We build servo motors and drives and sell them from a catalogue to makers of packaging machines. They want an integrated servo motor drive: motor, position feedback and drive electronics in one unit, fed from a shared cabinet supply.

1. Torque: 5.8 N m continuous at standstill, 28.3 N m peak for indexing, 3.5 N m continuous at 3000 rpm.
2. Rotor inertia of 4 kg cm² at most.
3. Mounting with the bolt circle and spigot diameter of IEC 60072 FF115: spigot 95 j6, 3.5 mm high, and four M8 socket-head screws on a 115 mm circle. The screws go in from the motor's side with a straight key.
4. Plain shaft end, 19 k6 x 40 mm, with an M6 centre thread.
5. Belt pull of 700 N at the middle of the shaft end, with 150 N pushing toward the motor. Bearing life of 20,000 h at 3000 rpm.
6. At most 325 mm behind the mounting face, 110 mm wide and 100 mm above the shaft's axis. At most 9 kg.
7. Air up to 40 °C and no fan. The unit sits on a steel machine plate of at least 250 x 250 x 10 mm.
8. Body IP65 with the cable plugged in, shaft IP50.
9. One cable brings 560 V DC (680 V at most), earth, screen, 24 V, data in and out, and two enable circuits. We will have its plug made to suit. No live contact may be touchable with the plug out.
10. Loss of either enable alone removes torque.
11. Position known over at least 1,000 turns after a power loss.
12. Status visible from outside. Reset reachable without removing the electronics' cover.
13. Electronics exchanged without disturbing the rotor or feedback; feedback exchanged without opening the electronics.
14. 3,000 a year. Casting and moulding tools can be bought; our own mills have three axes.

---

**What the numbers ask for**

At 3000 rpm, 3.5 N m is 3.5 x 314 = 1,100 W. The hard cases are heat at that point, the 28.3 N m peak, and the belt pull on an overhung shaft. Inertia and length pull the motor's proportions in opposite directions.

**Where everything goes**

| Choice | Option | At the brief's limits | Result |
|---|---|---|---|
| Torque | 5:1 gearbox, small motor | The motor must turn at 15,000 rpm | Out |
| | Direct drive | 3000 rpm | Taken |
| Rotor | 55 mm bore, 79 mm stack | Same torque, but inertia grows to 3.0 x (55/47)² + 0.4 = 4.5 kg cm² | Out |
| | 47 mm bore, 108 mm stack | About 3.4 kg cm² | Taken |
| Electronics | In line behind the motor | About 137 cm² of board needs three floors in an 83 mm circle, and buries the encoder | Fails item 13 |
| | Flat case on top | Two long boards; the encoder stays reachable from behind | Taken |
| Housing | Die-cast, 224 mm long | 1° of draft moves each wall by 3.9 mm | Out |
| | Extruded | Constant section | Taken |

**Torque from a 47 mm bore**

The motor is a permanent-magnet synchronous machine with eight poles and twelve wound teeth. Shear at the bore is 5.8 / (2π x 0.0235² x 0.108) = 15.5 kPa, reasonable without a fan. The rotor measures 45.4 mm over the magnets and 46 mm over its glass bandage, which leaves a 0.5 mm gap.

Inertia: the steel core with its shaft and lightening holes gives 1.8 kg cm², the magnets 1.2, and the remaining parts about 0.4.

Each tooth carries 176 turns of 0.425 mm wire, with four coils in parallel per phase. A coil weighs 58.5 g, so it holds about 46 m of wire. That is 5.6 Ω per coil and 1.4 Ω per phase. I estimate 1.6 N m/A, so standstill needs 3.6 A, with 3 x 3.6² x 1.4 = 54 W in cold copper, about 80 W at 140 °C. Voltage between phases at 3000 rpm is 1.6/√3 x 314 = 290 V, a 410 V crest, which fits under a 560 V bus before the winding's own drop. The speed that the bus allows at peak torque has to be worked out before release. Peak torque takes an estimated 21 A, or 30 A crest. The silicon carbide module is rated 60 A peak and the motor plug 32 A.

The rotor core comes in three packs with nine holes each. Turning each pack by one hole, 40°, against a 45° pole pitch skews the rows by 5°. Cogging repeats every 15°, so the three rows share out one period.

**Belt pull on the shaft**

The load sits 38.5 mm ahead of the front bearing's middle, and the bearings are 166 mm apart. The rear one carries 700 x 38.5/166 = 162 N, the front one 862 N plus about 8 N of rotor. A 6304 with a 15.9 kN rating lasts (15,900/870)³ million turns, about 34,000 h at 3000 rpm. The 150 N thrust is 0.17 of the radial load, and would count only from about 0.2. The 6304 is fixed by circlips on both rings. The rear 6202 floats against a 90 N wave spring.

The shaft's weakest loaded section is the 19 mm circlip groove. Its bending stress is 700 x 31 mm / 673 mm³ = 32 MPa, and peak torque adds 21 MPa of shear. Even with a notch factor of 4 on both, that makes √(128² + 3 x 84²) = 194 MPa, against a fatigue strength of about 250 MPa for C45.

Eight M3 screws join flange and housing. With the belt pulling upward, the rear bearing's reaction and the motor's weight bend the joint with about 34 N m, which puts some 140 N on the worst screw, against about 2,000 N of preload. Friction at 0.1 holds 8 x 2,000 x 0.1 x 0.0515 = 82 N m, so peak torque doesn't turn the joint.

**A steel stator in warm aluminium**

The stack is shrunk in with 0.1 mm. Aluminium outgrows steel by about 0.001 mm per kelvin on 90 mm, so the nominal fit is gone near 115 °C, and a stack at its lower limit comes loose well before that. The stack is therefore bonded too. Resin poured round its front end runs into the notches in its rim and keys into a groove in the housing. A dowel clocks it. That they hold 28.3 N m once the fit is gone isn't shown: the bond's hot strength must be calculated and proved before release.

**Cooling and sealing the case**

The power module lies on a 0.5 mm pad on the tray's floor. The tray stands on six small feet, 1.4 mm above the motor, with foam between, so that winding heat does not flow straight into the boards. The DC link has film capacitors rated for 105 °C, and the motor plug is rated for 125 °C.

O-rings of 1.5 mm in 1.2 mm glands seal both ends of the housing with 20 % squeeze. The lid's gasket goes from 1.5 to 1.2 mm.

**One socket, two ways to stop**

The socket faces down behind the motor. Its power chambers are 8 x 4.4 mm and the tabs end 6.5 mm inside the mouth, so a finger cannot reach them. Earth and screen blades are 2.5 mm longer, so they meet first and part last. Enable A feeds the isolator of the gate signals; enable B releases the module. Each stops the bridge alone. The isolator and the optocoupler through which enable B acts aren't drawn yet, nor are the status lights and reset button.

Inside, three phase leads and the thermistor pair rise through one opening in the housing, and the encoder's four twisted pairs through another. All end in plugs. Nothing is wired to the rotor.

**Pieces and processes**

| Piece | Material | Process and what it asks |
|---|---|---|
| Flange | A356 | Gravity die-cast for its heavy corners; turned from both sides |
| Housing | 6063-T6 | Extruded, sawn, bored; one section throughout |
| Shield, cover, tray, lid | A380 | Die-cast with draft; only fits, faces, grooves, seats and holes machined |
| Stator sheets | M400-50A, 0.5 mm | Stamped, interlocked |
| Rotor sheets | DC01, 1.5 mm | Stamped into packs |
| Shaft | C45 | Turned, seats ground |
| Balance plates | 6061-T6 | Turned from tube |
| Insulators, connection ring | PPS-GF40 | Moulded; openings along the draw |
| Slot liners, wedges | PPSU | Extruded, cut to length |
| Bus wires | Copper, 0.8 mm | Laser-cut flat, rolled |
| Encoder spring plate | Stainless 301, 0.3 mm | Laser-cut |
| Socket body | PBT-GF30 V0 | Moulded; slides for the latch barbs |
| Earth strap | Brass C260, 0.8 mm | Laser-cut, bent once, tinned |
| Boards | FR4 | Etched, reflowed |
| Window | PC | Moulded |
| Seals, pad, films, labels | Foam, FKM, silicone, PET, PC | Die-cut |

Magnets, bearings, encoder, power module, capacitors, contacts and fasteners are bought. Machined features lie square to a face, so three axes reach them.

**Assembly and service**

The stator is wound, shrunk in and bonded. The rotor goes in with the flange, then the rear shield is pressed home. The encoder is aligned to the winding and the cover closed. Tray, power board, control board and lid follow from above.

To exchange the electronics, unplug the cable, take off the lid, unplug the encoder's lead, lift off the control board, pull the motor's plugs and undo the tray's four screws. The link's 10 µF can stay charged to 680 V, so before release the power board must gain a bleed resistor that drains it before hands get in; its value and heat have to be worked out. The model still lacks both this resistor and the hot-surface warning called for below. To reach the encoder, unplug the cable, undo the cover's four screws, draw the cover back past its 5.5 mm register and lower it clear of the socket.

**Check against the brief**

| Item | Verdict |
|---|---|
| 1 Torque | Current suffices by estimate; voltage under load and the stator bond's hot strength to be worked out; continuous and peak torque to be tested |
| 2 Inertia | Met: about 3.4 of 4 kg cm² |
| 3 Mounting | Met: 13 mm screw heads clear the housing by 1.2 mm along its whole length |
| 4 Shaft end | Met |
| 5 Shaft load, life | Fatigue life met: about 34,000 h against 20,000; grease life when hot to be tested |
| 6 Size, mass | Met: 292.5 of 325 mm behind the face, 100.2 of 110 mm wide over the label, 90.4 of 100 mm above the axis over the window's screw; 8.1 of 9 kg |
| 7 Cooling | Open: temperatures on your plate in 40 °C air to be calculated, then tested |
| 8 Sealing | To be tested |
| 9 Cable, touch safety | Met by the layout; finger test to be done |
| 10 Enables | Two separate paths planned; to be drawn, then tested |
| 11 Position | Met: 4,096 turns |
| 12 Status, reset | Access met: light pipes under a clear window; reset with a pin once its one screw is out; lights and button to be drawn |
| 13 Service | Access met, but safe only once the bleed resistor is in; a new encoder must be aligned again |
| 14 Volume | Suits dies and moulds; not costed |

Weak spots, open until you agree to what they ask:
- The finless case may reach about 90 °C at rated load. That burns a hand, so the unit must carry a hot-surface warning, and its manual must call for a guard on the machine wherever people can reach it.
- Without cooling through the flange, I estimate only 2.4 N m at 3000 rpm, so the catalogue must call for the plate.
- The sealed bearing is the shaft's only barrier, so spray at the shaft is not allowed.
- There is no holding brake. A hanging load would fall when an enable drops, so the catalogue must allow such axes only where the machine has a spring-applied brake of its own.

design.py (build123d, millimetres) builds the pieces and their assembly, and ends with product, the parts list, where each made piece names the folder of its shop programs. Its other words: bodies: what moves as one, the first standing still; joins: how the copies of a body hold; joints: a tree, each at 0 in the pose drawn; cables: drawn only; order: each copy with the way it comes from, and how far; show: about six seconds of the product at work; stands: false if it is held, hung or bolted down; mounted: what a wall, door or bench holds; yearly: how many are made in a year; spec: the ratings, loads, sizes and flows of such a product; drives: what moves each axis; tools: tool points with their payload; tolerances: datums, sizes and fits that matter, by piece. Part 1 of 2:

FILE: design.py
"""Integrated servo motor drive: 100 mm flange, three stacks, 5.8 N m at standstill, 3000 rpm."""

import functools
from math import acos, cos, degrees, hypot, radians, sin, tan

from build123d import *


# ---- Motor. Places along the shaft are measured from the mounting face, negative toward the rear.
frame = 100
axis_height = frame / 2
body_length = 252
crown = 4  # rise of the curved sides
cove, cove_radius, edge_radius = 33, 7.5, 2  # the coves clear M8 socket heads
deck, deck_bevel = 55, 5  # the raised top, above the axis
stock, flange_stock = 0.5, 1  # left on castings where they are machined
skin_draft, core_draft, cast_fillet = 1, 2, 0.6

# Flange: IEC 60072 FF115, spigot 95 j6
plate, plate_radius, seam = 14, 5, -24
bolt_circle, bolt_hole = 115, 9
spigot_d, spigot_height, recess_d, recess_floor = 95, 3.5, 87, -5
spigot_band = (-0.009, 0.013)  # j6
hub_d, hub_face, hub_end, hub_hole = 61, -1.5, -29, 45
web, rib, rib_count = 4, 3, 6
register_length, register_bore, register_play = 6, 83, 0.09  # the play is the rear cover's, H7/e7
flange_play = 0.01  # H7/h6: the flange's register centres the rotor in the stator
cord, gland_d, gland_width, gland_land = 1.5, 87.6, 2, 2  # O-ring grooves
tie_circle, tie_angle, tie_head_d, tie_head_depth, tie_thread = 103, 33.5, 6, 3.5, 11
stud_x, stud_seat, stud_seat_d, stud_thread, stud_top, stud_nut, stud_washer = -8.5, 49.5, 11.5, 8.5, 62.5, 4, 1

# Housing and rear end
bore_d, raw_bore_d = 90, 87
cover_thickness = 4
housing_end = cover_thickness - body_length
cover_register, cover_wall, cover_land, cover_sink, cover_circle, cover_angle = 5.5, 2.5, 1.5, 6.8, 99, 56
shield_front, shield_length, shield_hub_d, shield_hole, shield_band, shield_ribs = -182, 14, 43, 26, 4.5, 8
shield_back = shield_front - shield_length
shield_d, shield_fit = 89.5, 0.1  # the shield is pressed against a shoulder, and its fit holds it against the wave spring
shield_notch = (4.3, 1.6, 5.5)  # for the dowel that clocks it: width, depth, length
pry_notch = (14, 2.5, 1.5)  # under the rear cover's edge: width, reach, depth

# Bearings (bore, outside, width) and circlips (groove diameter, groove width, thickness, radial width)
front_bearing, front_bearing_x = (20, 52, 15), -11  # 6304-2RS, fixed
rear_bearing, rear_bearing_x = (15, 35, 11), -179  # 6202-2Z, floating
spring_room, rear_play = 2, 0.02
shield_hub_top = rear_bearing_x + 1 - shield_back
shield_seat = rear_bearing_x - rear_bearing[2] - spring_room - shield_back
hub_clip = (55, 2.15, 2, 4.7)  # DIN 472 52 x 2
shaft_clip = (19, 1.3, 1.2, 2.6)  # DIN 471 20 x 1.2
shim = (42, 52, 0.15)  # DIN 988, chosen to take up the fixed bearing's end play
hub_groove = front_bearing_x + hub_clip[2] - hub_clip[1]
hub_shoulder = front_bearing_x - front_bearing[2] - shim[2]

# Stator
teeth, stack_front, stack_length, stator_sheet = 12, -43, 108, 0.5
stack_back = stack_front - stack_length
stator_sheets = round(stack_length / stator_sheet)
stator_bore, shrink_fit, rim_band = 47, 0.1, (-0.05, 0.05)
resin_height, resin_groove, resin_play = 9, (91.5, 4, 3.15), 0.04  # the groove's diameter, distance from the stack and width
key_d, key_length, key_tip, key_floor, key_play = 4, 10, 43.9, 43.7, 0.1
key_hole = key_d - 0.02  # reamed under size, so that the m6 dowels stay tight in the warm housing
key_xs = (-104, shield_front - 3)  # two dowels stand in the bore, and guide stator and rear shield in
tooth_width, tooth_root, yoke, shoe_tip, slot_mouth, slot_radius = 7, 26, 38.5, 24.5, 2.4, 0.8
lock_circle, lock_d, lock_height, lock_count, notch_d = 83, 2, 0.25, 6, 2
liner, liner_cuff, liner_lip = 0.5, 3, 2.4
wedge, wedge_x, wedge_end, wedge_play = 0.8, 25.3, 38.9, 0.04
cap_d, cap_base, cap_saddle, cap_height, collar_d = 86, 1.5, 4.2, 11.2, 83
collar_notch = (3, 2)  # clocks the connection ring: width, depth
coil_inner, coil_outer, coil_head, coil_gap = 26.7, 37.8, 5, 0.75
coil_end = stack_back - cap_saddle - coil_head
ring_floor, ring_wall, ring_height, ring_skirt, ring_notch = 1.5, 1, 5.5, 3, 1.6
bus_strip, bus_width, bus_groove, bus_start, bus_sweep = 0.8, 3, 1, 271, 352
bus_radii = {name: 28.5 + 2.5 * k for k, name in enumerate(("star", "U", "V", "W"))}
coil_tang, lead_tang = (3, 8, 0.8, 2), (4, 12.6, 1.6, 2.8)  # width and height, then those of the fork
star_end, phase_end = (27.3, -9), (37.7, 3)  # where a coil's ends leave it: radius, angle from its tooth
ring_x = stack_back - cap_height
bus_x = ring_x - ring_floor
tooth_angles = [(k + 0.5) * 360 / teeth for k in range(teeth)]
tooth_phases = ["WUV"[k % 3] for k in range(teeth)]
sensor_angles, sensor_radius, sensor_size = tooth_angles[:3], 27.2, (2.2, 4, 1.6)  # a thermistor on each phase

# Rotor
shaft_d, shaft_length, collar, seat_d = 19, 40, 27, 22  # shaft end IEC 60072, 19 k6 x 40
tip_fit, tip_band = 0.01, (-0.008, 0.005)  # k6
shaft_end, press_fit, bearing_fit, core_band = -193, 0.08, 0.012, (-0.02, 0.04)
tip_thread, tip_centre, taper_d, taper_length, taper_thread = 16, 8, 8, 6, 16  # centre hole DIN 332 M6; encoder taper 1:3
poles, packs, rotor_sheet, core_d = 8, 3, 1.5, 39.4
rotor_sheets = round(stack_length / rotor_sheet)
magnet, magnet_span, bandage, balance_plate = 3, 37, 0.3, 3
nib_width, nib_height, light_circle, light_hole = 2.4, 1, 30.6, 4
peg_d, peg_height, peg_room = 2.5, 0.5, (34.5, 0.6)  # the sheets' interlocks, and their recess in the balance plates
light_count = 9  # each pack stands one hole, 40 degrees, past the last: a skew of 5 degrees, a third of the cogging's period
rotor_d, balance_bore = core_d + 2 * magnet, seat_d  # the aluminium plates go on warm, and stay tight on the hot rotor

# Encoder
encoder_d, encoder_length, encoder_feet, encoder_foot = 36.5, 35, 26, 1.5
encoder_bore, centre_screw = 9, 45
encoder_seat = taper_thread - 1.5 - centre_screw
leaf, leaf_span, leaf_boss = 0.3, 46, 4
leaf_height, leaf_beam, leaf_arm, leaf_hole, leaf_pad = 33, 1, 3, 11, 6.6
leaf_x = shield_back - leaf_boss

# ---- Drive. Its pieces are drawn about the middle of the joint between tray and lid.
case_x, case_z = -195, 117
case_front, case_rear, case_half, case_bow, case_corner = 96.5, -97.5, 35, 1.5, 3
seat = axis_height + deck - case_z
air_gap, floor_top, skirt_bottom, skirt_play = 1.4, -8, -14.5, 0.35
overhang_x, overhang_under, overhang_floor = -60.5, -7, -4.5
room_half, room_front, room_rear, room_tail_x, room_tail_half, boss_radius = 30.5, 92, -92.5, -83.5, 21, 5.4
gasket, gasket_room, gasket_width, socket_gasket = 1.5, 1.2, 3.1, 1.5
barrier, insulation, thermal_pad = 2, 0.25, 0.5
lid_top, lid_wall, lid_lip, lid_inset, waist_x, waist = 17.5, 2.2, 3.3, 0.6, -30, 1
notch_x, notch_half, lid_rear = -86.5, 24.5, -95.5
nose_radius, nose_start, shoulder_start, nose_half = 210, 60, 43, 22.5
shoulder_step_x, shoulder_step = 40, 0.4
lid_screws = [(88, 20.5, 9.5, 20), (-26, 28, 13, 20), (-92, 29.5, lid_lip, 10)]  # x, y, seat of the head, length
lid_head_d, lid_seat_d, lock_washer = 8.4, 7.6, 0.5
lid_lines = [(6, -42, 7), (18, -66, 7), (22.6, 10, 36)]  # y, from, to
lid_field_x, lid_field = -54.5, (20, 31, 0.4)  # the sunk field behind them, left blank
window_x, window_size, window_height, window_wall, window_screw = 32, (26, 42), 4.2, 1.3, (0, -6)
plinth_size, plinth_height, panel, seal_height, window_washer = (18, 34), 1.5, 0.5, 2, 0.5
window_seat, window_well, nail_notch, seal_squeeze = 3, 7.6, (4, 0.7), (0.15, 0.2)  # squeeze: outside, inside
lights, reset_button = [(-4.5, 11), (0, 11), (4.5, 11)], (0, 3)  # about the window's middle; the button is pressed with a pin once the window is off
tray_screws, tray_thread = [(x, s * y) for x, y in ((85.5, 10), (-15.5, 25)) for s in (1, -1)], 7.2  # clear of the power board
tray_feet = [*tray_screws, (-46, 18), (-46, -18)]
foot_d, post_d = 8, 7
earth_post, earth_top, earth_post_d, earth_thread = (-68, -25), 7, 8, 9.8
lead_x, lead_opening, encoder_x, encoder_opening, pair_pitch = 22.5, (12, 28), -27, (6, 16), 2

# Boards and what they carry
pcb, power_z, spacer = 1.6, -1, 8
control_z = power_z + pcb + spacer
board_half, power_front, power_rear, control_front, control_rear = 28.5, 81.5, -88, 73, -19.5
tail_x, tail_half, waist_notch_x, waist_notch = -62.5, 19.5, -22, (21.5, 7.5)  # the power board passes the earth post, and the lid's and tray's screws
spacers = [(x, s * y) for x, y in ((68, 24), (-7, 24.5)) for s in (1, -1)]
module_x, module_size, module_holes, module_rows, module_seat = 63, (22.7, 36, 3.1), 16, 14, -6.5
pedestal = (17, 38)  # narrower than the module, so that its live legs keep 3 from the tray
link_x, link_size, link_gap, link_pitch, link_lead = -47.75, (31.5, 24.5, 14), 2, (27.5, 15), 0.8  # the film capacitors; their leads' pitch as sold and as formed
link_pins = [(link_x + i * link_pitch[1] / 2, j * link_gap / 2) for i in (1, -1) for j in (1, -1)]
motor_plug_x, motor_plug_y, phase_pitch, sensor_plug_y = 33, -4.2, 6.35, 11
phase_y = {phase: motor_plug_y + k * phase_pitch for k, phase in zip((-1, 0, 1), "UVW")}
barrier_x, supply_chip_y, supply_chip = 4.5, -8.9, (7.5, 12.8, 3.6)  # the isolated 15 V converter stands across the barrier
stack_x, stack_size, encoder_plug_x = -14, (3.4, 19.5), -7
module_power_pins = [-15.2, -10, -4.6, 0.8, 6.2, 10.2, 14.2]  # P, U, V, W, NU, NV, NW
module_logic_pins = [-17, -15.4, -11.2, -9.6, -5.4, -3.8, *[0.4 + 1.65 * k for k in range(11)]]
motor_plug, sensor_plug, encoder_plug = (11, 20.5, 7), (5, 6, 4.2), (5, 13.4, 4.2)  # the headers' depth, width and height
plug_grip, header_pin_x, header_pin = 4, 8, 1.4
socket_x, socket_size, socket_mouth, socket_wall, socket_floor, socket_lugs = -77.5, (20, 32), -19, 1.5, 2.5, 23.5
socket_flange, socket_ear, barb, barb_z = (27, 40.4), 10, (0.8, 8, 3), -11.5  # barb: height, width, ramp
blade, tab_length, tab_stem, earth_lead = (4.8, 0.8), 9, 2, 2.5  # DIN 46244; earth and screen meet the plug first and leave it last
tab_hole, blade_hole, pin_hole, contact_play = 2.3, (5.4, 1.2), 1.15, 0.2  # each contact is caught between its shoulder and its solder joint
lug_d, lug_hole, module_access, board_hole = 6, 8, 6.8, 3.2
contact_x, earth_y, link_y, coding_y, supply_y, signal_y = 4.5, -12.3, -5.3, 0, 5.2, 11.5
chamber, coding_chamber, signal_chamber = 4.4, 3.3, 5.8  # widths; a finger stops 3 mm short of the live tabs
blades = [(s * contact_x, earth_y) for s in (1, -1)]  # earth, screen
tabs = [(s * contact_x, y) for y in (link_y, supply_y) for s in (1, -1)]  # DC+, DC-, 24 V, 0 V
pins = [((i - 2.5) * 2.54, signal_y + j * 2.54) for i in range(6) for j in (0.5, -0.5)]  # in pairs: bus in, bus out, enable A and B
strap_top, strap_radius = 4.8, 0.8

# Labels, left blank
label = 0.2
rating_x, rating_size, rating_rise = -209, (72, 35), 10
earth_label_at, earth_label_d = (-10.5, -15), 15
lid_label_at, lid_label_size = (-61, -26), (46, 12)

UP = (Align.CENTER, Align.CENTER, Align.MIN)
DOWN = (Align.CENTER, Align.CENTER, Align.MAX)
crown_radius = (cove**2 + crown**2) / (2 * crown)


def polar(radius, angle):
    return radius * cos(radians(angle)), radius * sin(radians(angle))


def slope(depth, angle):
    return abs(depth) * tan(radians(angle))


tie_points = [polar(tie_circle / 2, 90 * k + a) for k in range(4) for a in (tie_angle, 90 - tie_angle)]
cover_points = [polar(cover_circle / 2, 180 * k + a) for k in range(2) for a in (cover_angle, 180 - cover_angle)]
bolt_points = [polar(bolt_circle / 2, 45 + 90 * k) for k in range(4)]
lid_points = [(x, side * y) for x, y, _, _ in lid_screws for side in (1, -1)]
lid_seats = [(x, side * y, z - lock_washer) for x, y, z, _ in lid_screws[:2] for side in (1, -1)]


def turned(*profile):
    """A body of revolution about Z from (diameter, z) corners."""
    with BuildPart() as body:
        with BuildSketch(Plane.XZ):
            Polygon(*[(d / 2, z) for d, z in profile], align=None)
        revolve(axis=Axis.Z)
    return body.part


def edges_at(body, z):
    return [e for e in body.edges() if all(abs((e @ t).Z - z) < 0.001 for t in (0, 0.5, 1))]


def drilled(d, depth, thread=0, thread_depth=0):
    """A blind hole from z = 0 downward, with the drill's point and, at its major diameter, a thread."""
    mouth = [(thread, 0), (thread, -thread_depth), (d, -thread_depth)] if thread else [(d, 0)]
    return turned((0, 0), *mouth, (d, -depth), (0, -depth - 0.3 * d))


def body_section(top, chamfer_size, swell=0.0):
    """The motor's section: crowned sides and bottom, a flat top, a cove in each corner."""
    side, apex = frame / 2 - crown + swell, frame / 2 + swell
    wide, high = chamfer_size
    with BuildSketch() as section:
        with BuildLine():
            for s in (1, -1):
                Polyline((0, top), (s * (cove - wide), top), (s * cove, top - high), (s * cove, cove), (s * side, cove))
                ThreePointArc((s * side, cove), (s * apex, 0), (s * side, -cove))
                Polyline((s * side, -cove), (s * cove, -cove), (s * cove, -side))
            ThreePointArc((cove, -side), (0, -apex), (-cove, -side))
        make_face()
        fillet([v for v in section.vertices() if abs(abs(v.X) - cove) + abs(abs(v.Y) - cove) < 0.01], cove_radius)
        fillet([v for v in section.vertices() if abs(abs(v.X) - side) < 0.01 or abs(v.Y + side) < 0.01], edge_radius)
    return section.sketch


def gland(z):
    """An O-ring groove in a register, from z downward."""
    return turned((gland_d, z), (bore_d + 1, z), (bore_d + 1, z - gland_width), (gland_d, z - gland_width))


# ---------------------------------------------------------------- motor castings and housing


@functools.cache
def flange_casting():
    end, web_back, seat_z, stock = seam - register_length, recess_floor - web, front_bearing_x - front_bearing[2], flange_stock
    seat_d_raw = front_bearing[1] - 2 * stock
    with BuildPart() as neck:
        extrude(Pos(0, 0, -plate) * body_section(frame / 2 + 0.1, (4, 2), 0.1), amount=-seam - plate + stock, dir=(0, 0, -1), taper=skin_draft)
        with Locations((0, 0, -plate)):
            Box(2 * frame, 2 * frame, 2 * plate, align=UP)
    with BuildPart() as hollow:
        add(turned((hub_d + 1, web_back), (hub_d + 2.4, web_back), (register_bore - 3, web_back), (register_bore - 1.4, web_back - 1.5),
                   (register_bore, end), (0, end), (0, hub_end), (hub_d - 2, hub_end), (hub_d - 0.6, web_back - 1.5)))
        with BuildSketch(Plane.XY.offset(web_back)):
            with PolarLocations(frame / 2 - 14, rib_count, 90):
                Rectangle(22, rib + 1)
        extrude(amount=-12, taper=core_draft, mode=Mode.SUBTRACT)
        with BuildSketch(Plane.XY.offset(web_back)):  # the earth stud's boss
            with Locations((0, frame / 2 - 14)):
                Rectangle(9, 22)
        extrude(amount=-4.5, taper=core_draft, mode=Mode.SUBTRACT)
    with BuildPart() as casting:
        with BuildSketch(Plane.XY.offset(stock)):
            RectangleRounded(frame, frame, plate_radius)
        extrude(amount=seam - 2 * stock, taper=skin_draft)
        add(neck.part, mode=Mode.INTERSECT)
        add(turned((0, spigot_height + stock), (spigot_d + 2 * stock, spigot_height + stock), (spigot_d + 2 * stock + 0.3, 0), (0, 0)))
        add(turned((0, seam), (bore_d + 2 * stock + 0.4, seam), (bore_d + 2 * stock, end), (0, end)))
        add(turned((0, spigot_height + stock), (recess_d, spigot_height + stock), (recess_d - 1.4, recess_floor + 1), (recess_d - 3.4, recess_floor),
                   (hub_d + 2, recess_floor), (hub_d + 0.4, recess_floor + 0.8), (hub_d, hub_face + stock), (seat_d_raw, hub_face + stock),
                   (seat_d_raw - 1.6, seat_z + stock), (hub_hole - 1, seat_z + stock), (hub_hole - 1.3, hub_end), (0, hub_end)), mode=Mode.SUBTRACT)
        add(hollow.part, mode=Mode.SUBTRACT)
        with Locations(*bolt_points):
            add(turned((0, stock), (bolt_hole - 3.2, stock), (bolt_hole - 2.2, -plate), (0, -plate)), mode=Mode.SUBTRACT)
    return casting.part


def make_flange():
    end, seat_bore = seam - register_length, front_bearing[1]
    groove_d, groove_width = hub_clip[:2]
    register_d = bore_d - flange_play
    with BuildPart() as flange:
        add(flange_casting())
        add(turned((2 * frame, 0), (spigot_d, 0), (spigot_d, spigot_height - 0.5), (spigot_d - 1, spigot_height), (0, spigot_height), (0, 9), (2 * frame, 9)), mode=Mode.SUBTRACT)
        add(turned((0, 0), (hub_d + 2, 0), (hub_d + 2, hub_face), (seat_bore + 1, hub_face), (seat_bore, hub_face - 0.5),
                   (seat_bore, hub_groove + groove_width), (groove_d, hub_groove + groove_width), (groove_d, hub_groove),
                   (seat_bore, hub_groove), (seat_bore, hub_shoulder), (hub_hole, hub_shoulder), (hub_hole, end), (0, end)), mode=Mode.SUBTRACT)
        add(turned((2 * frame, seam), (register_d, seam), (register_d, end + 0.5), (register_d - 1, end), (2 * frame, end)), mode=Mode.SUBTRACT)
        add(gland(seam - gland_land), mode=Mode.SUBTRACT)
        with Locations(*bolt_points):
            Hole(bolt_hole / 2, plate + 0.1)
        with Locations(*tie_points):
            CounterBoreHole(1.7, tie_head_d / 2, tie_head_depth, -seam)
        with Locations(Plane((0, stud_seat, stud_x), z_dir=(0, 1, 0))):
            Cylinder(stud_seat_d / 2, 2, align=UP, mode=Mode.SUBTRACT)
            add(drilled(4.2, stud_thread + 2, 5, stud_thread), mode=Mode.SUBTRACT)
    return flange.part


def deck_section():
    return body_section(deck, (1, 1))


def make_housing():
    """z = 0 is the front end."""
    length, seat_end = seam - housing_end, shield_back + shield_band - seam
    groove_d, groove_z = resin_groove[0], stack_front + resin_groove[1] - seam
    with BuildPart() as housing:
        extrude(deck_section(), amount=length, dir=(0, 0, -1))
        add(turned((0, 0), (bore_d + 1, 0), (bore_d, -1), (bore_d, stack_back - seam), (raw_bore_d, stack_back - seam),
                   (raw_bore_d, shield_front - seam), (shield_d, shield_front - seam), (shield_d, seat_end), (bore_d, seat_end - 1),
                   (bore_d, 1 - length), (bore_d + 1, -length), (0, -length)), mode=Mode.SUBTRACT)
        with Locations((0, 0, groove_z)):
            Cylinder(groove_d / 2, resin_groove[2], align=UP, mode=Mode.SUBTRACT)
        with BuildSketch(Plane.XY.offset(-length)):
            with Locations((0, pry_notch[1] - frame / 2)):
                SlotOverall(pry_notch[0], 10, align=(Align.CENTER, Align.MAX))
        extrude(amount=pry_notch[2], mode=Mode.SUBTRACT)
        with BuildSketch(Plane.YZ):
            Polygon((deck - deck_bevel, 0), (deck, 0), (deck, -deck_bevel), align=None)
        extrude(amount=frame, both=True, mode=Mode.SUBTRACT)
        with Locations(*tie_points):
            add(drilled(2.5, tie_thread + 2, 3, tie_thread), mode=Mode.SUBTRACT)
        with Locations(*[Plane((x, y, -length), z_dir=(0, 0, -1)) for x, y in cover_points]):
            add(drilled(2.5, tie_thread + 2, 3, tie_thread), mode=Mode.SUBTRACT)
        top = Plane((0, deck, case_x - seam), x_dir=(0, 0, 1), z_dir=(0, 1, 0))  # the deck, in the drive's x and y
        with BuildSketch(top):
            add(openings())
            with Locations(*[(x - case_x, 0) for x in key_xs]):
                Circle(key_hole / 2)
        extrude(amount=-15, mode=Mode.SUBTRACT)
        with Locations(*[top.location * Pos(x, y) for x, y in tray_screws]):
            add(drilled(3.3, tray_thread + 1.3, 4, tray_thread), mode=Mode.SUBTRACT)
    return housing.part


@functools.cache
def shield_casting():
    """z = 0 is the rear face of the web."""
    hub_top, seat_z = shield_hub_top, shield_seat
    raw = rear_bearing[1] - 2 * stock
    with BuildPart() as casting:
        add(turned((shield_hole, 0), (bore_d - 9, 0), (bore_d - 8, -stock), (shield_d + 2 * stock + 0.6, -stock), (shield_d + 2 * stock, shield_length + stock),
                   (register_bore, shield_length + stock), (register_bore - 1, web + 1), (register_bore - 3, web), (shield_hub_d + 3, web), (shield_hub_d + 1, web + 1),
                   (shield_hub_d, hub_top), (raw, hub_top), (raw - 1.1, seat_z + 2 * stock), (raw - 2.2, seat_z + stock), (shield_hole + 0.5, seat_z + stock)))
        with BuildSketch(Plane.XY.offset(web)):
            with PolarLocations((shield_hub_d + register_bore) / 4, shield_ribs):
                Rectangle(23, rib + 0.6)
        extrude(amount=8, taper=core_draft)
        with BuildSketch():
            with GridLocations(leaf_span, 0, 2, 1):
                Circle(post_d / 2 + 0.3)
        extrude(amount=-leaf_boss, taper=3)
        fillet(edges_at(casting, web), cast_fillet)
        with BuildSketch(Plane.XY.offset(shield_length - shield_notch[2])):
            with Locations((0, shield_d / 2 - shield_notch[1])):
                RectangleRounded(shield_notch[0], 5, 0.3, align=(Align.CENTER, Align.MIN))
        extrude(amount=shield_notch[2] + stock, taper=-skin_draft, mode=Mode.SUBTRACT)
    return casting.part


def make_rear_shield():
    hub_top, seat_z = shield_hub_top, shield_seat
    register_d, seat_bore = shield_d + shield_fit, rear_bearing[1] + rear_play
    with BuildPart() as shield:
        add(shield_casting())
        add(turned((bore_d - 12, -2), (bore_d - 12, 0), (register_d - 1.6, 0), (register_d - 0.6, 0.5), (register_d - 0.6, shield_band), (register_d, shield_band),
                   (register_d, shield_length - 0.4), (register_d - 0.8, shield_length),
                   (bore_d - 12, shield_length), (bore_d - 12, hub_top), (frame, hub_top), (frame, -2)), mode=Mode.SUBTRACT)
        add(turned((0, hub_top), (seat_bore + 1, hub_top), (seat_bore, hub_top - 0.5), (seat_bore, seat_z), (0, seat_z)), mode=Mode.SUBTRACT)
        with Locations(*[Plane((s * leaf_span / 2, 0, -leaf_boss), z_dir=(0, 0, -1)) for s in (1, -1)]):
            add(drilled(2.5, 8, 3, 6.5), mode=Mode.SUBTRACT)
    return shield.part


@functools.cache
def cover_casting():
    """z = 0 is the face that meets the housing."""
    with BuildPart() as casting:
        extrude(Pos(0, 0, stock) * deck_section(), amount=cover_thickness + stock, dir=(0, 0, -1), taper=core_draft)
        add(turned((0, stock), (bore_d + 2 * stock + 1.4, stock), (bore_d + 2 * stock + 0.3, 2 * stock), (bore_d + 2 * stock, cover_register), (0, cover_register)))
        floor = cover_wall - cover_thickness
        add(turned((0, cover_register), (register_bore, cover_register), (register_bore - 0.6, floor + 1), (register_bore - 2.6, floor), (0, floor)), mode=Mode.SUBTRACT)
    return casting.part


def make_rear_cover():
    register_d = bore_d - register_play
    with BuildPart() as cover:
        add(cover_casting())
        add(turned((2 * frame, 0), (register_d, 0), (register_d, cover_register - 0.5), (register_d - 1, cover_register), (2 * frame, cover_register)), mode=Mode.SUBTRACT)
        add(gland(cover_land + gland_width), mode=Mode.SUBTRACT)
        with Locations(*[Plane((x, y, -cover_thickness), z_dir=(0, 0, -1)) for x, y in cover_points]):
            CounterSinkHole(1.7, cover_sink / 2, cover_thickness, 90)
    return cover.part


# ---------------------------------------------------------------- stator

half_slot = 180 / teeth


def beside_tooth(along):
    """A point on a tooth's flank, seen from the slot that lies on +X."""
    point = Vector(along, -tooth_width / 2).rotate(Axis.Z, half_slot)
    return point.X, point.Y


slot_corners = [(shoe_tip, slot_mouth / 2), beside_tooth(tooth_root), beside_tooth(yoke), (yoke / cos(radians(half_slot)), 0)]


def both_sides(points):
    """Corners with y > 0, the last on the centre line, and their mirror images."""
    return [*points, *[(x, -y) for x, y in points[-2::-1]]]


def slot():
    with BuildSketch() as shape:
        Polygon(*both_sides([(stator_bore / 2 - 1, slot_mouth / 2), *slot_corners])[::-1], align=None)
        fillet([v for v in shape.vertices() if v.X > shoe_tip + 0.1], slot_radius)
    return shape.sketch


def keyway():
    with BuildSketch() as notch:
        with Locations((0, key_floor)):
            RectangleRounded(key_d + key_play, 3, 0.3, align=(Align.CENTER, Align.MIN))
    return notch.sketch


def make_stator_sheet():
    """A closed ring of twelve teeth, which a needle winds"""
    with BuildPart() as sheet:
        with BuildSketch():
            Circle((bore_d + shrink_fit) / 2)
            Circle(stator_bore / 2, mode=Mode.SUBTRACT)
            with PolarLocations(0, teeth):
                add(slot(), mode=Mode.SUBTRACT)
            with PolarLocations(bore_d / 2, teeth, half_slot):
                Circle(notch_d / 2, mode=Mode.SUBTRACT)
            add(keyway(), mode=Mode.SUBTRACT)
        extrude(amount=stator_sheet)
        with PolarLocations(lock_circle / 2, lock_count, half_slot):  # interlocks: a pit below, a peg above
            Cylinder(lock_d / 2, stator_sheet + lock_height, align=UP)
            Cylinder(lock_d / 2, lock_height, align=UP, mode=Mode.SUBTRACT)
    return sheet.part


def make_stator_pin():
    return turned((0, 0), (key_d - 0.8, 0), (key_d, 0.4), (key_d, key_length - 0.4), (key_d - 0.8, key_length), (0, key_length))


def liner_corners():
    root, tip = Vector(slot_corners[1]), Vector(slot_corners[0])
    lip = root + (tip - root).normalized() * liner_lip
    return both_sides([(lip.X, lip.Y), *slot_corners[1:]])


def make_slot_liner():
    with BuildPart() as film:
        with BuildSketch():
            with BuildLine():
                FilletPolyline(*liner_corners(), radius=slot_radius)
                offset(amount=liner, side=Side.RIGHT)
            make_face()
        extrude(amount=stack_length + 2 * liner_cuff, dir=(0, 0, 1))
    return film.part


def make_slot_wedge():
    """Pushed in after winding: its head shuts the slot behind the liner's lips, and its blade parts the two phases."""
    tip, root = Vector(slot_corners[0]), Vector(slot_corners[1])
    along = (root - tip).normalized()
    lip = tip + along.rotate(Axis.Z, -90) * (liner + wedge_play)
    head = [(x, lip.Y + (x - lip.X) * along.Y / along.X) for x in (wedge_x, wedge_x + wedge)]
    with BuildPart() as profile:
        with BuildSketch():
            Polygon(*both_sides([*head, (wedge_x + wedge, wedge / 2), (wedge_end - wedge / 2, wedge / 2), (wedge_end, 0)])[::-1], align=None)
        extrude(amount=stack_length + 2 * liner_cuff)
    return profile.part


def make_stator_resin():
    """Poured round the front insulator, it bonds stack and housing and keys into the bore's groove.
    Under vacuum it fills the stack's twelve notches too, and the keyway round the dowel; these are not drawn"""
    inner, outer, (groove_d, groove_z, groove_width), gap = cap_d + 0.4, bore_d - resin_play, resin_groove, resin_play / 2
    return turned((inner, 0), (outer, 0), (outer, groove_z + gap), (groove_d - resin_play, groove_z + gap), (groove_d - resin_play, groove_z + groove_width - gap),
                  (outer, groove_z + groove_width - gap), (outer, resin_height), (collar_d + 0.1, resin_height), (collar_d + 0.4, cap_base + gap), (inner, cap_base + gap))


def make_end_insulator():
    lean = slope(cap_height - cap_base, skin_draft)
    with BuildPart() as cap:
        with BuildSketch():
            Circle(cap_d / 2)
            Circle(stator_bore / 2 + 0.3, mode=Mode.SUBTRACT)
            with PolarLocations(0, teeth):
                add(slot(), mode=Mode.SUBTRACT)
        extrude(amount=cap_base)
        with BuildPart(mode=Mode.PRIVATE) as collar_wall:
            with Locations((0, 0, cap_base)):
                Cone(collar_d / 2 + lean, collar_d / 2, cap_height - cap_base, align=UP)
            with BuildSketch(Plane.XY.offset(cap_height)):
                RegularPolygon(yoke + lean, teeth, major_radius=False)
            extrude(amount=cap_base - cap_height, taper=skin_draft, mode=Mode.SUBTRACT)
            with Locations((0, -collar_d / 2, cap_height)):
                Box(collar_notch[0], 6, collar_notch[1], align=DOWN, mode=Mode.SUBTRACT)
        add(collar_wall.part)
        with BuildPart(mode=Mode.PRIVATE) as tooth:
            with BuildSketch(Plane.YZ.offset(tooth_root - 1)) as saddle:
                Rectangle(tooth_width, cap_saddle, align=(Align.CENTER, Align.MIN))
                fillet(saddle.vertices().group_by(Axis.Y)[-1], cap_saddle - liner_cuff)
            extrude(amount=yoke - tooth_root + 2)
            with BuildSketch(Plane.XY.offset(cap_base)):  # the horn that keeps the coil out of the bore
                Polygon((24.1, -4.6), (25.9, -3.5), (25.9, 3.5), (24.1, 4.6), align=None)
            extrude(amount=cap_height - cap_base - 1, taper=skin_draft)
        with PolarLocations(0, teeth, half_slot):
            add(tooth.part)
        with PolarLocations(lock_circle / 2, teeth, half_slot):
            Cylinder(lock_d / 2 + 0.1, lock_height + 0.15, align=UP, mode=Mode.SUBTRACT)
    return cap.part


def make_coil():
    """176 turns of 0.425 mm wire round a tooth that lies on +X; z = 0 is the middle of the stack."""
    window = stack_length + 2 * cap_saddle
    with BuildPart() as coil:
        for radius in (coil_inner, coil_outer):
            with BuildSketch(Plane.YZ.offset(radius)):
                half = slope(radius, half_slot) - coil_gap
                RectangleRounded(2 * half, window + 2 * coil_head, 0.6 * half)
        loft()
        with BuildSketch(Plane.YZ):
            RectangleRounded(tooth_width + 2 * liner, window, cap_saddle - liner_cuff)
        extrude(amount=bore_d / 2, mode=Mode.SUBTRACT)
    return coil.part


def coil_leads():
    """Each coil's two ends: the bus wire that it goes to, its radius and its angle."""
    return [(wire, radius, angle + turn) for angle, phase in zip(tooth_angles, tooth_phases) for wire, (radius, turn) in (("star", star_end), (phase, phase_end))]


def ring_moulding():
    """Without its notches. z = 0 lies on the insulator's collar; the grooves open toward the rear, -Z, and a dam across them clocks the bus wires."""
    inner = bus_radii["star"] - bus_groove / 2 - ring_wall
    outer = bus_radii["W"] + bus_groove / 2 + ring_wall
    depth = ring_height - ring_floor
    lean = slope(depth, skin_draft)
    with BuildPart() as ring:
        add(turned((2 * inner, 0), (collar_d + 0.3, 0), (collar_d + 0.4, ring_skirt), (cap_d, ring_skirt), (cap_d - 0.2, -ring_floor),
                   (2 * outer, -ring_floor), (2 * (outer - lean), -ring_height), (2 * (inner + lean), -ring_height)))
        with BuildSketch(Plane.XZ.rotated((0, 0, bus_start - 0.5))):
            with Locations(*[(radius, -ring_floor) for radius in bus_radii.values()]):
                Trapezoid(bus_groove + 2 * lean, depth, 90 - skin_draft, align=(Align.CENTER, Align.MAX))
        revolve(axis=Axis.Z, revolution_arc=bus_sweep + 1, mode=Mode.SUBTRACT)
        with Locations((0, -collar_d / 2 + 0.6)):
            Box(collar_notch[0] - 0.3, 2.4, collar_notch[1] - 0.2, align=UP)
    return ring.part


def ring_notches():
    """The coils' ends are laid into these from the side: the star's from the bore, the phases' from the rim."""
    with BuildPart() as cores:
        for wire, radius, angle in coil_leads():
            floor, side = (bus_radii[wire] - bus_strip / 2, Align.MAX) if wire == "star" else (radius - 0.4, Align.MIN)
            with Locations(Location((*polar(floor, angle), 0), (0, 0, angle))):
                Box(7, ring_notch, 2 * ring_height + 1, align=(side, Align.CENTER, Align.CENTER))
    return cores.part


def make_connection_ring():
    with BuildPart() as ring:
        add(ring_moulding())
        add(ring_notches(), mode=Mode.SUBTRACT)
    return ring.part


def lead_angle(phase):
    """Where a phase wire passes under its lead."""
    return degrees(acos(phase_y[phase] / bus_radii[phase]))


def bus_tangs(name):
    """Each tang's angle from the hoop's start, and its sizes."""
    tangs = [(angle, coil_tang) for wire, _, angle in coil_leads() if wire == name] + ([(lead_angle(name), lead_tang)] if name in phase_y else [])
    return sorted(((angle - bus_start) % 360, sizes) for angle, sizes in tangs)


def bus_ring(name):
    """A strip rolled on edge, from +X round by +Y. Its forked tangs stand clear toward -Z, where the electrodes fuse each on its wire."""
    radius = bus_radii[name]
    with BuildPart() as scrap:
        with Locations((0, 0, -bus_width)):
            Cylinder(radius + 5, lead_tang[1], align=DOWN)
        for angle, (width, height, fork, depth) in bus_tangs(name):
            with BuildSketch(Plane.YZ.rotated((0, 0, angle)).offset(radius)):
                Rectangle(width, height, align=(Align.CENTER, Align.MAX))
                with Locations((0, -height)):
                    Rectangle(fork, 2 * depth, mode=Mode.SUBTRACT)
            extrude(amount=bus_strip, both=True, mode=Mode.SUBTRACT)
    with BuildPart() as hoop:
        with BuildSketch(Plane.XZ):
            with Locations((radius, 0)):
                Rectangle(bus_strip, lead_tang[1], align=(Align.CENTER, Align.MAX))
        revolve(axis=Axis.Z, revolution_arc=bus_sweep)
        add(scrap.part, mode=Mode.SUBTRACT)
    return hoop.part


def make_star_wire():
    return bus_ring("star")


def make_phase_wire_u():
    return bus_ring("U")


def make_phase_wire_v():
    return bus_ring("V")


def make_phase_wire_w():
    return bus_ring("W")


def make_thermistor():
    with BuildPart() as sensor:
        Box(*sensor_size, align=DOWN)
    return sensor.part


# ---------------------------------------------------------------- rotor


def shaft_steps():
    """Diameter, front and rear of each step, from the tip back."""
    collar_front, core_front = front_bearing_x - front_bearing[2], stack_front + balance_plate
    core_back = stack_back - balance_plate - 1
    return [(shaft_d + tip_fit, shaft_length, 0), (front_bearing[0] + bearing_fit, 0, collar_front), (collar, collar_front, core_front),
            (seat_d + press_fit, core_front, core_back), (rear_bearing[0] + 5, core_back, rear_bearing_x), (rear_bearing[0] + bearing_fit, rear_bearing_x, shaft_end)]


def make_shaft():
    groove_d, groove_width = shaft_clip[:2]
    with BuildPart() as shaft:
        add(turned((0, shaft_length), *[(d, z) for d, front, back in shaft_steps() for z in (front, back)], (0, shaft_end)))
        rims = lambda *places: [e for e in shaft.edges().filter_by(GeomType.CIRCLE) for d, z in places if abs(2 * e.radius - d) + abs(e.arc_center.Z - z) < 0.001]
        tip, journal, _, core, neck, stub = shaft_steps()
        chamfer(rims((tip[0], tip[1])), 1)
        chamfer(rims((journal[0], journal[1])), 0.4)
        chamfer(rims((core[0], core[2]), (stub[0], stub[2])), 0.6)
        add(turned((groove_d, front_bearing_x), (collar, front_bearing_x), (collar, front_bearing_x + groove_width), (groove_d, front_bearing_x + groove_width)), mode=Mode.SUBTRACT)
        with Locations((0, 0, shaft_length)):
            add(drilled(5, tip_thread + 4, 6, tip_thread), mode=Mode.SUBTRACT)
            add(turned((0, 0), (tip_centre, 0), (0, -tip_centre / 2 / tan(radians(30)))), mode=Mode.SUBTRACT)
        with Locations(Plane((0, 0, shaft_end), z_dir=(0, 0, -1))):
            add(drilled(3.3, taper_thread + 3, 4, taper_thread), mode=Mode.SUBTRACT)
            add(turned((0, 0), (taper_d, 0), (taper_d - taper_length / 3, -taper_length), (0, -taper_length - 1.8)), mode=Mode.SUBTRACT)
            add(turned((0, 0), (taper_d + 1, 0), (0, -(taper_d + 1) / 2 / tan(radians(30)))), mode=Mode.SUBTRACT)
    return shaft.part


def make_rotor_sheet():
    with BuildPart() as sheet:
        with BuildSketch():
            Circle(core_d / 2)
            with PolarLocations(core_d / 2, poles, 180 / poles):  # nibs that space the magnets
                RectangleRounded(2 * nib_height, nib_width, 0.6)
            Circle(seat_d / 2, mode=Mode.SUBTRACT)
            with PolarLocations(light_circle / 2, light_count):
                Circle(light_hole / 2, mode=Mode.SUBTRACT)
        extrude(amount=rotor_sheet)
        with PolarLocations(light_circle / 2, light_count, 180 / light_count):  # interlocks: a pit below, a peg above
            Cylinder(peg_d / 2, rotor_sheet + peg_height, align=UP)
            Cylinder(peg_d / 2, peg_height, align=UP, mode=Mode.SUBTRACT)
    return sheet.part


def make_balance_plate():
    """z = 0 lies on the core."""
    room_d, room = peg_room
    with BuildPart() as disc:
        add(turned((balance_bore, room + 0.4), (balance_bore + 0.8, room), (room_d, room), (room_d, 0), (rotor_d, 0), (rotor_d, balance_plate - 0.4), (rotor_d - 0.8, balance_plate),
                   (balance_bore + 0.8, balance_plate), (balance_bore, balance_plate - 0.4)))
    return disc.part


def make_magnet():
    with BuildPart() as arc:
        with BuildSketch(Plane.XZ.rotated((0, 0, -magnet_span / 2))):
            with Locations((core_d / 2 + 0.03, 0.05)):
                Rectangle(magnet - 0.03, stack_length / packs - 0.1, align=(Align.MIN, Align.MIN))
        revolve(axis=Axis.Z, revolution_arc=magnet_span)
    return arc.part


def tube(inner, outer, length):
    return turned((inner, 0), (outer, 0), (outer, length), (inner, length))


def make_bandage():
    return tube(rotor_d, rotor_d + 2 * bandage, stack_length)


# ---------------------------------------------------------------- bearings, rings, encoder


def make_front_inner_ring():
    return tube(front_bearing[0], 30.3, front_bearing[2])


def make_front_outer_ring():
    _, outside, width = front_bearing
    return turned((30.4, 1.2), (44.8, 1.2), (44.8, 0), (outside - 1, 0), (outside, 0.5), (outside, width - 0.5), (outside - 1, width), (44.8, width), (44.8, width - 1.2), (30.4, width - 1.2))


def make_front_bearing_seal():
    return tube(30.4, 44.8, 0.8)


def make_rear_inner_ring():
    bore, _, width = rear_bearing
    return turned((bore, 0), (21.4, 0), (21.4, 3), (19, 4.5), (19, width - 4.5), (21.4, width - 3), (21.4, width), (bore, width))


def make_rear_outer_ring():
    _, outside, width = rear_bearing
    return turned((21.5, 0.3), (29, 0.3), (29, 0), (outside, 0), (outside, width), (29, width), (29, width - 0.3), (21.5, width - 0.3),
                  (21.5, width - 3.05), (19.1, width - 4.55), (19.1, 4.55), (21.5, 3.05))


def circlip(sizes, inward):
    """A tapered ring with two lugs, as it sits in its groove; the gap lies on -Y."""
    groove_d, _, thickness, width = sizes
    way = -1 if inward else 1
    with BuildPart() as clip:
        with BuildSketch():
            rims = [(groove_d / 2, 0), (groove_d / 2 + way * 0.8 * width, way * 0.2 * width)]
            for (radius, y), mode in zip(sorted(rims, reverse=True), (Mode.ADD, Mode.SUBTRACT)):
                with Locations((0, y)):
                    Circle(radius, mode=mode)
            lug = 0.55 * width + 0.4
            eyes = [polar(groove_d / 2 + way * (lug + 0.3), -90 + s * degrees(1.7 * lug / (groove_d / 2 + way * lug))) for s in (1, -1)]
            with Locations(*eyes):
                Circle(lug)
                Circle(0.42 * lug, mode=Mode.SUBTRACT)
            with Locations((0, -groove_d / 2)):
                Rectangle(2 * lug, 6 * width, mode=Mode.SUBTRACT)
        extrude(amount=thickness)
    return clip.part


def make_hub_circlip():
    return circlip(hub_clip, True)


def make_shaft_circlip():
    return circlip(shaft_clip, False)


def make_bearing_shim():
    return tube(*shim)


def make_wave_spring():
    """Four waves, 3.2 high when free, which press with 90 N; drawn only 0.2 higher than their room"""
    strip, inner, outer, waves, steps = 0.35, 14.1, 17.3, 4, 32
    rise = (spring_room + 0.2 - strip) / 2
    rims = [Edge.make_spline([Vector(*polar(r, 360 * k / steps), z + rise * (1 + cos(radians(waves * 360 * k / steps)))) for k in range(steps)], periodic=True, parameters=list(range(steps + 1)))
            for r, z in ((inner, 0), (outer, 0), (outer, strip), (inner, strip))]
    with BuildPart() as spring:
        add(Solid(Shell([Face.make_surface_from_curves(a, b) for a, b in zip(rims, rims[1:] + rims[:1])])).fix())
    return spring.part


def make_o_ring():
    with BuildPart() as ring:
        Torus((bore_d + gland_d) / 4, cord / 2)
    return ring.part


def make_encoder_body():
    """z = 0 is the face of its two feet."""
    with BuildPart() as body:
        with Locations((0, 0, -encoder_foot)):
            Cylinder(encoder_d / 2, encoder_length, align=DOWN)
        chamfer(body.edges().sort_by(Axis.Z)[0], 1.5)
        with GridLocations(0, encoder_feet, 1, 2):
            Cylinder(3, encoder_foot, align=DOWN)
            Hole(1.5, 7)
        Hole(encoder_bore / 2 + 0.05, encoder_foot + encoder_length)
        with Locations((0, encoder_d / 2 - 2, case_x + encoder_x - leaf_x + leaf)):  # its plug, mated
            Box(11, 7, 5, align=(Align.CENTER, Align.MIN, Align.CENTER))
    return body.part


def make_encoder_shaft():
    """z = 0 is the rotor's end. It is hollow: a screw from the rear draws its taper home."""
    return turned((4.3, encoder_seat), (encoder_bore, encoder_seat), (encoder_bore, -1), (taper_d, -1), (taper_d, 0), (taper_d - taper_length / 3, taper_length), (4.3, taper_length))


def make_spring_plate():
    """A frame of four thin beams on a stiff cross. The shield holds the middles of the short beams, the encoder those of the long ones:
    it is stiff against turning, and yields along the shaft and both ways across it."""
    corner = Vector(leaf_span, leaf_height) / 2
    shield_pads, encoder_pads = [(s * leaf_span / 2, 0) for s in (1, -1)], [(0, s * encoder_feet / 2) for s in (1, -1)]
    with BuildPart() as spring:
        with BuildSketch() as outline:
            Rectangle(leaf_span + leaf_beam, leaf_height + leaf_beam)
            Rectangle(leaf_span - leaf_beam, leaf_height - leaf_beam, mode=Mode.SUBTRACT)
            for s in (1, -1):
                Rectangle(2 * corner.length + leaf_arm, leaf_arm, rotation=s * corner.get_angle(Vector(1, 0)))
            Circle(leaf_hole / 2 + leaf_arm)
            Rectangle(leaf_span + leaf_beam, leaf_height + leaf_beam, mode=Mode.INTERSECT)
            with Locations(*shield_pads):
                Rectangle(leaf_pad, leaf_pad)
            with Locations(*encoder_pads):
                Rectangle(leaf_pad, leaf_height - encoder_feet)
            fillet(outline.vertices(), 0.5)
            Circle(leaf_hole / 2, mode=Mode.SUBTRACT)
            with Locations(*shield_pads, *encoder_pads):
                Circle(1.7, mode=Mode.SUBTRACT)
        extrude(amount=leaf)
    return spring.part


# ---------------------------------------------------------------- the drive's case


def bowed_plan(side, front, corner):
    """A plan that is symmetric about X: side lists the corners with y > 0 from the front back; the front is bowed."""
    with BuildSketch() as plan:
        with BuildLine():
            Polyline((front, side[0][1]), *side, *[(x, -y) for x, y in side[::-1]], (front, -side[0][1]))
            ThreePointArc((front, -side[0][1]), (front + case_bow, 0), (front, side[0][1]))
        make_face()
        fillet(plan.vertices(), corner)
    return plan.sketch


def case_plan():
    return bowed_plan([(case_rear, case_half)], case_front, case_corner)


def rim_plan(grow):
    half, tail = room_half + grow, room_tail_half + grow
    return bowed_plan([(room_tail_x - grow, half), (room_tail_x - grow, tail), (room_rear - grow, tail)], room_front + grow, 2)


@functools.cache
def room_plan():
    """The room inside tray and lid, which passes round the screw bosses."""
    with BuildSketch() as plan:
        add(rim_plan(0))
        corners = plan.vertices()
        with Locations(*lid_points[:4]):
            Circle(boss_radius, mode=Mode.SUBTRACT)
        fillet([v for v in plan.vertices() if all((Vector(v) - Vector(c)).length > 0.01 for c in corners)
                and any(abs(hypot(v.X - x, v.Y - y) - boss_radius) < 0.01 and abs(v.Y - y) > 0.01 for x, y in lid_points[:4])], 1.2)
    return plan.sketch


def openings(grow=0.0):
    """The ways for the motor's leads and the encoder's cable."""
    with BuildSketch() as holes:
        for x, (width, length) in ((lead_x, lead_opening), (encoder_x, encoder_opening)):
            with Locations((x, 0)):
                SlotOverall(length + 2 * grow, width + 2 * grow, rotation=90)
    return holes.sketch


def socket_opening():
    """The socket passes through it with its barbs."""
    with BuildSketch() as opening:
        RectangleRounded(socket_size[0] + 0.9, socket_size[1] + 2 * barb[0] + 0.9, 3.4)
    return opening.sketch


def tray_windows():
    """The openings that the die's cores form."""
    with BuildPart() as cores:
        extrude(Pos(0, 0, floor_top) * openings(0.15), amount=floor_top - seat - air_gap, dir=(0, 0, -1), taper=3)
        with BuildSketch(Plane.XY.offset(overhang_floor)):
            with Locations((socket_x, 0)):
                add(socket_opening())
        extrude(amount=overhang_under - overhang_floor, taper=3)
    return cores.part


@functools.cache
def tray_casting():
    """Without its windows."""
    under, inner_step = seat + air_gap, -body_length - case_x - 0.5
    with BuildPart() as room:
        extrude(room_plan(), amount=-floor_top, dir=(0, 0, -1), taper=core_draft)
        split(bisect_by=Plane.XZ)
        mirror(about=Plane.XZ)
        fillet(edges_at(room, floor_top), cast_fillet)
        with BuildSketch(Plane.XZ):
            Polygon((case_rear, overhang_floor), (inner_step - 0.5, overhang_floor), (inner_step + 0.5, floor_top - 1), (case_rear, floor_top - 1), align=None)
        extrude(amount=case_half, both=True, mode=Mode.SUBTRACT)
        extrude(rim_plan(gasket_width + 0.1), amount=gasket_room, dir=(0, 0, -1), taper=3)
    with BuildPart() as casting:
        extrude(case_plan(), amount=-skirt_bottom, dir=(0, 0, -1), taper=1.2)
        with BuildSketch(Plane.XZ):
            Polygon((case_rear - 1, overhang_under), (case_rear - 1, skirt_bottom), (overhang_x + 0.4, skirt_bottom), (overhang_x, overhang_under - 1), (overhang_x - 1, overhang_under), align=None)
        extrude(amount=case_half + 1, both=True, mode=Mode.SUBTRACT)
        with BuildSketch(Plane.XY.offset(skirt_bottom)):  # the skirts straddle the deck; between them the motor's cover is free to come off
            Rectangle(-2 * case_rear + 10, 2 * (cove + skirt_play + 0.1))
        extrude(amount=under - skirt_bottom, taper=core_draft, mode=Mode.SUBTRACT)
        add(room.part, mode=Mode.SUBTRACT)
        with BuildSketch(Plane.XY.offset(under)):
            with Locations(*tray_feet):
                Circle(foot_d / 2)
        extrude(amount=-air_gap, taper=5)
        with BuildSketch(Plane.XY.offset(floor_top)):
            with Locations(*spacers):
                Circle(post_d / 2 + 0.3)
        extrude(amount=power_z - floor_top, taper=core_draft)
        with Locations((*earth_post, overhang_floor)):
            Cone(earth_post_d / 2 + 0.3, earth_post_d / 2, earth_top + stock - overhang_floor, align=UP)
        with BuildSketch(Plane.XY.offset(floor_top)):
            with Locations((module_x, 0)):
                RectangleRounded(*pedestal, 2)
        extrude(amount=module_seat + stock - floor_top, taper=5)
        with Locations(*[(x, y, -gasket_room) for x, y in lid_points[:4]]):  # cored leads for the lid's screws
            Cone(1.25, 1.55, 7.5, align=DOWN, mode=Mode.SUBTRACT)
    return casting.part


def make_tray():
    with BuildPart() as tray:
        add(tray_casting())
        add(tray_windows(), mode=Mode.SUBTRACT)
        with Locations((module_x, 0, module_seat)):
            Box(pedestal[0] + 0.5, pedestal[1] + 0.5, 1, align=UP, mode=Mode.SUBTRACT)
        for points, d in ((lid_points, 4), (tray_screws, 4.5), ([*spacers, *module_points], 3), (lug_points, 3.4)):
            with Locations(*points):
                Hole(d / 2, -seat)
        with Locations((*earth_post, earth_top)):
            Cylinder(earth_post_d, stock, align=UP, mode=Mode.SUBTRACT)
            add(drilled(3.3, earth_thread + 1.2, 4, earth_thread), mode=Mode.SUBTRACT)
    return tray.part


def under_nose(start, top, half):
    """All that lies below the lid's top line, which falls in an arc from x = start."""
    end = case_front + 5
    with BuildPart() as below:
        with BuildSketch(Plane.XZ):
            with BuildLine():
                Polyline((start, top), (case_rear - 5, top), (case_rear - 5, -1), (end, -1), (end, tip := top - (end - start) ** 2 / (2 * nose_radius)))
                TangentArc((start, top), (end, tip), tangent=(1, 0))
            make_face()
        extrude(amount=half, both=True)
    return below.part


def lid_holes():
    """The screw holes, which the die's pins form."""
    with BuildPart() as cores:
        for x, y, z, _ in lid_screws:
            with Locations((x, y), (x, -y)):
                Cone(2.25, 2.25 + slope(z, core_draft), z, align=UP)
    return cores.part

@functools.cache
def lid_casting():
    """Without its screw holes."""
    half = case_half - lid_inset
    side = [(waist_x, half), (waist_x - 3, half - waist), (notch_x, half - waist), (notch_x, notch_half), (lid_rear, notch_half)]
    with BuildPart() as nose:
        extrude(bowed_plan([(shoulder_start - 10, nose_half + 0.6)], case_front - lid_inset / 2, 1.6), amount=lid_top + 1, dir=(0, 0, 1), taper=core_draft)
        add(under_nose(nose_start, lid_top, case_half), mode=Mode.INTERSECT)
    with BuildPart() as step:
        with Locations((shoulder_step_x, 0)):
            Box(case_front - shoulder_step_x + 3, 2 * case_half, lid_top + 1, align=(Align.MIN, Align.CENTER, Align.MIN))
        add(under_nose(shoulder_start, lid_top - shoulder_step, case_half), mode=Mode.SUBTRACT)
    with BuildPart() as room:
        extrude(room_plan().faces()[0].rotate(Axis.X, 180), amount=lid_top, dir=(0, 0, 1), taper=core_draft)
        add(under_nose(shoulder_start, lid_top - lid_wall, case_half), mode=Mode.INTERSECT)
        fillet([e for e in room.edges() if min(v.Z for v in e.vertices()) > lid_lip and hypot(e.center().X - shoulder_start, e.center().Y) > 1], cast_fillet)
    with BuildPart() as casting:
        extrude(bowed_plan(side, case_front - lid_inset - 0.4, 2), amount=lid_top + 1, dir=(0, 0, 1), taper=core_draft)
        add(under_nose(shoulder_start, lid_top, case_half), mode=Mode.INTERSECT)
        fillet([e for e in casting.edges() if min(v.Z for v in e.vertices()) > lid_lip], 1)
        add(step.part, mode=Mode.SUBTRACT)
        add(nose.part)
        extrude(case_plan(), amount=lid_lip, dir=(0, 0, 1), taper=3)
        add(room.part, mode=Mode.SUBTRACT)
        with BuildSketch(Plane.XY.offset(lid_top)):
            with Locations((window_x, 0)):
                RectangleRounded(*plinth_size, 1.5)
        extrude(amount=plinth_height, taper=3)
        with BuildSketch(Plane.XY.offset(lid_top)):
            for y, start, end in lid_lines:
                with Locations(((start + end) / 2, y), ((start + end) / 2, -y)):
                    SlotOverall(end - start, 1.8)
        extrude(amount=-0.5, taper=15, mode=Mode.SUBTRACT)
        with BuildSketch(Plane.XY.offset(lid_top)):
            with Locations((lid_field_x, 0)):
                RectangleRounded(*lid_field[:2], 1.5)
        extrude(amount=-lid_field[2], taper=15, mode=Mode.SUBTRACT)
        for x, y, z, _ in lid_screws[:2]:
            with Locations((x, y, z), (x, -y, z)):
                Cone(lid_head_d / 2 - 0.3, lid_head_d / 2 + 0.1, 8, align=UP, mode=Mode.SUBTRACT)
    return casting.part


def on_window(points):
    return [(window_x + x, y) for x, y in points]


def make_lid():
    with BuildPart() as lid:
        add(lid_casting())
        add(lid_holes(), mode=Mode.SUBTRACT)
        with Locations(*lid_seats):  # bare seats, where serrated washers earth the lid through its screws
            Cylinder(lid_seat_d / 2, lock_washer, align=UP, mode=Mode.SUBTRACT)
        with Locations(*[(x, y, lid_top + plinth_height) for x, y in on_window([*lights, reset_button, window_screw])]):
            Hole(1.5, plinth_height + lid_wall + 1)
    return lid.part


def make_lid_gasket():
    with BuildPart() as seal:
        with BuildSketch():
            add(rim_plan(gasket_width))
            add(room_plan(), mode=Mode.SUBTRACT)
            with Locations(*lid_points[:4]):
                Circle(2.2, mode=Mode.SUBTRACT)
        extrude(amount=gasket, dir=(0, 0, 1))
    return seal.part


def make_thermal_barrier():
    """Closed-cell foam, squeezed by 30 % until the tray's feet stand on the deck; its openings keep the leads off the metal."""
    rear = housing_end - case_x + 0.5
    with BuildPart() as mat:
        with BuildSketch():
            with Locations((rear, 0)):
                RectangleRounded(case_front - 1 - rear, 2 * cove - 3, 3, align=(Align.MIN, Align.CENTER))
            add(openings(-1), mode=Mode.SUBTRACT)
            with Locations(*tray_feet):
                Circle(foot_d / 2 + 0.5, mode=Mode.SUBTRACT)
            with GridLocations(0, 24, 1, 2):  # air pockets
                with Locations((-5, 0)):
                    RectangleRounded(30, 12, 3, mode=Mode.SUBTRACT)
        extrude(amount=barrier)
    return mat.part


def make_insulating_sheet():
    rear, front = -body_length - case_x + 1, module_x - pedestal[0] / 2 - 1.5
    with BuildPart() as film:
        with BuildSketch():
            with Locations((rear, 0)):
                RectangleRounded(front - rear, 2 * board_half, 2, align=(Align.MIN, Align.CENTER))
            add(openings(0.5), mode=Mode.SUBTRACT)
            with Locations((-17.5, board_half), (-17.5, -board_half)):  # clear of bosses, screws and posts
                RectangleRounded(32, 18, 3, mode=Mode.SUBTRACT)
        extrude(amount=insulation)
    return film.part


def make_board_film():
    """Between the control board and the live parts below it."""
    rear = spacers[-1][0] + 4.5
    with BuildPart() as film:
        with BuildSketch():
            with Locations((rear, 0)):
                RectangleRounded(control_front - rear, 2 * board_half, 2, align=(Align.MIN, Align.CENTER))
            with Locations((control_front, board_half), (control_front, -board_half)):  # clear of the spacers
                RectangleRounded(18, 17, 3, mode=Mode.SUBTRACT)
        extrude(amount=insulation)
    return film.part


def window_moulding():
    """Without its hole and notch; z = 0 is the lid's top."""
    inner = [size - 2 * window_wall for size in window_size]
    with BuildPart() as window:
        with BuildSketch():
            RectangleRounded(*window_size, 3.5)
        extrude(amount=window_height, taper=3)
        fillet(window.edges().group_by(Axis.Z)[-1], 1.2)
        with BuildSketch():
            RectangleRounded(*inner, 2.4)
        extrude(amount=window_height - window_wall, taper=core_draft, mode=Mode.SUBTRACT)
        with BuildSketch():  # the lead-in for the seal
            RectangleRounded(*[size + 1 for size in inner], 2.9)
        extrude(amount=1, taper=35, mode=Mode.SUBTRACT)
        with Locations((*window_screw, plinth_height + panel)):
            Cone(window_well / 2 + 1.1, window_well / 2 + 1.2, window_height - window_wall - plinth_height - panel, align=UP)
        with Locations((*window_screw, window_seat)):
            Cone(window_well / 2, window_well / 2 + 0.1, window_height - window_seat, align=UP, mode=Mode.SUBTRACT)
    return window.part


def window_holes():
    """The screw's hole, and the notch for a finger nail in the front rim."""
    with BuildPart() as cores:
        with Locations(window_screw):
            Cylinder(1.7, window_height, align=UP)
        with Locations((window_size[0] / 2, 0)):
            Box(4 * window_wall, *nail_notch, align=UP)
    return cores.part


def make_window():
    with BuildPart() as window:
        add(window_moulding())
        add(window_holes(), mode=Mode.SUBTRACT)
    return window.part


def make_window_seal():
    """Squeezed sideways, by a ninth, between the lid's plinth and the window's wall, so that it doesn't lift the window."""
    with BuildPart() as seal:
        with BuildSketch():
            RectangleRounded(*[size - 2 * window_wall + 2 * seal_squeeze[0] for size in window_size], 2.5)
            RectangleRounded(*[size - 2 * seal_squeeze[1] for size in plinth_size], 1.3, mode=Mode.SUBTRACT)
        extrude(amount=seal_height)
    return seal.part


def make_status_panel():
    with BuildPart() as foil:
        with BuildSketch():
            RectangleRounded(*[size - 0.8 for size in plinth_size], 1.5)
            with Locations(window_screw, reset_button):
                Circle(1.7, mode=Mode.SUBTRACT)
            with Locations(lights[1]):
                SlotCenterToCenter(lights[2][0] - lights[0][0], 3.6, mode=Mode.SUBTRACT)
        extrude(amount=panel)
    return foil.part


def make_light_pipe():
    """z = 0 is the underside of its head; its crush ribs are drawn as a plain collar"""
    length = lid_top + plinth_height - control_z - pcb - 1.5
    return turned((0, 0.8), (2.6, 0.8), (3.4, 0.4), (3.4, 0), (3.04, 0), (3.04, -3), (2.8, -3.5), (2.8, -length), (0, -length))


def make_rating_label():
    """z = 0 lies on the axis of the housing's crown."""
    span = degrees(rating_size[1] / crown_radius)
    with BuildPart() as film:
        with BuildSketch(Plane.XZ.rotated((-span / 2, 0, 0))):
            with Locations((0, crown_radius)):
                Rectangle(rating_size[0], label, align=(Align.CENTER, Align.MIN))
        revolve(axis=Axis.X, revolution_arc=span)
    return film.part


def make_earth_label():
    with BuildPart() as film:
        Cylinder(earth_label_d / 2, label, align=UP)
    return film.part


def make_lid_label():
    with BuildPart() as film:
        with BuildSketch():
            RectangleRounded(*lid_label_size, 1.5)
        extrude(amount=label)
    return film.part


# ---------------------------------------------------------------- boards, module, socket and plugs


def on_socket(points):
    return [(socket_x + x, y) for x, y in points]


lug_points = on_socket([(0, socket_lugs), (0, -socket_lugs)])
module_points = [(module_x, module_holes), (module_x, -module_holes)]


def power_plan():
    with BuildSketch() as plan:
        with Locations((power_rear, 0)):
            RectangleRounded(power_front - power_rear, 2 * board_half, 2, align=(Align.MIN, Align.CENTER))
        with Locations((tail_x, board_half), (tail_x, -board_half)):
            RectangleRounded(tail_x - power_rear + 5, 2 * (board_half - tail_half), 2, align=(Align.MAX, Align.CENTER), mode=Mode.SUBTRACT)
        with Locations((waist_notch_x, board_half), (waist_notch_x, -board_half)):
            RectangleRounded(waist_notch[0], 2 * waist_notch[1], 3, mode=Mode.SUBTRACT)
        add(openings(), mode=Mode.SUBTRACT)
        with Locations(*module_points):
            Circle(module_access / 2, mode=Mode.SUBTRACT)
    return plan.sketch
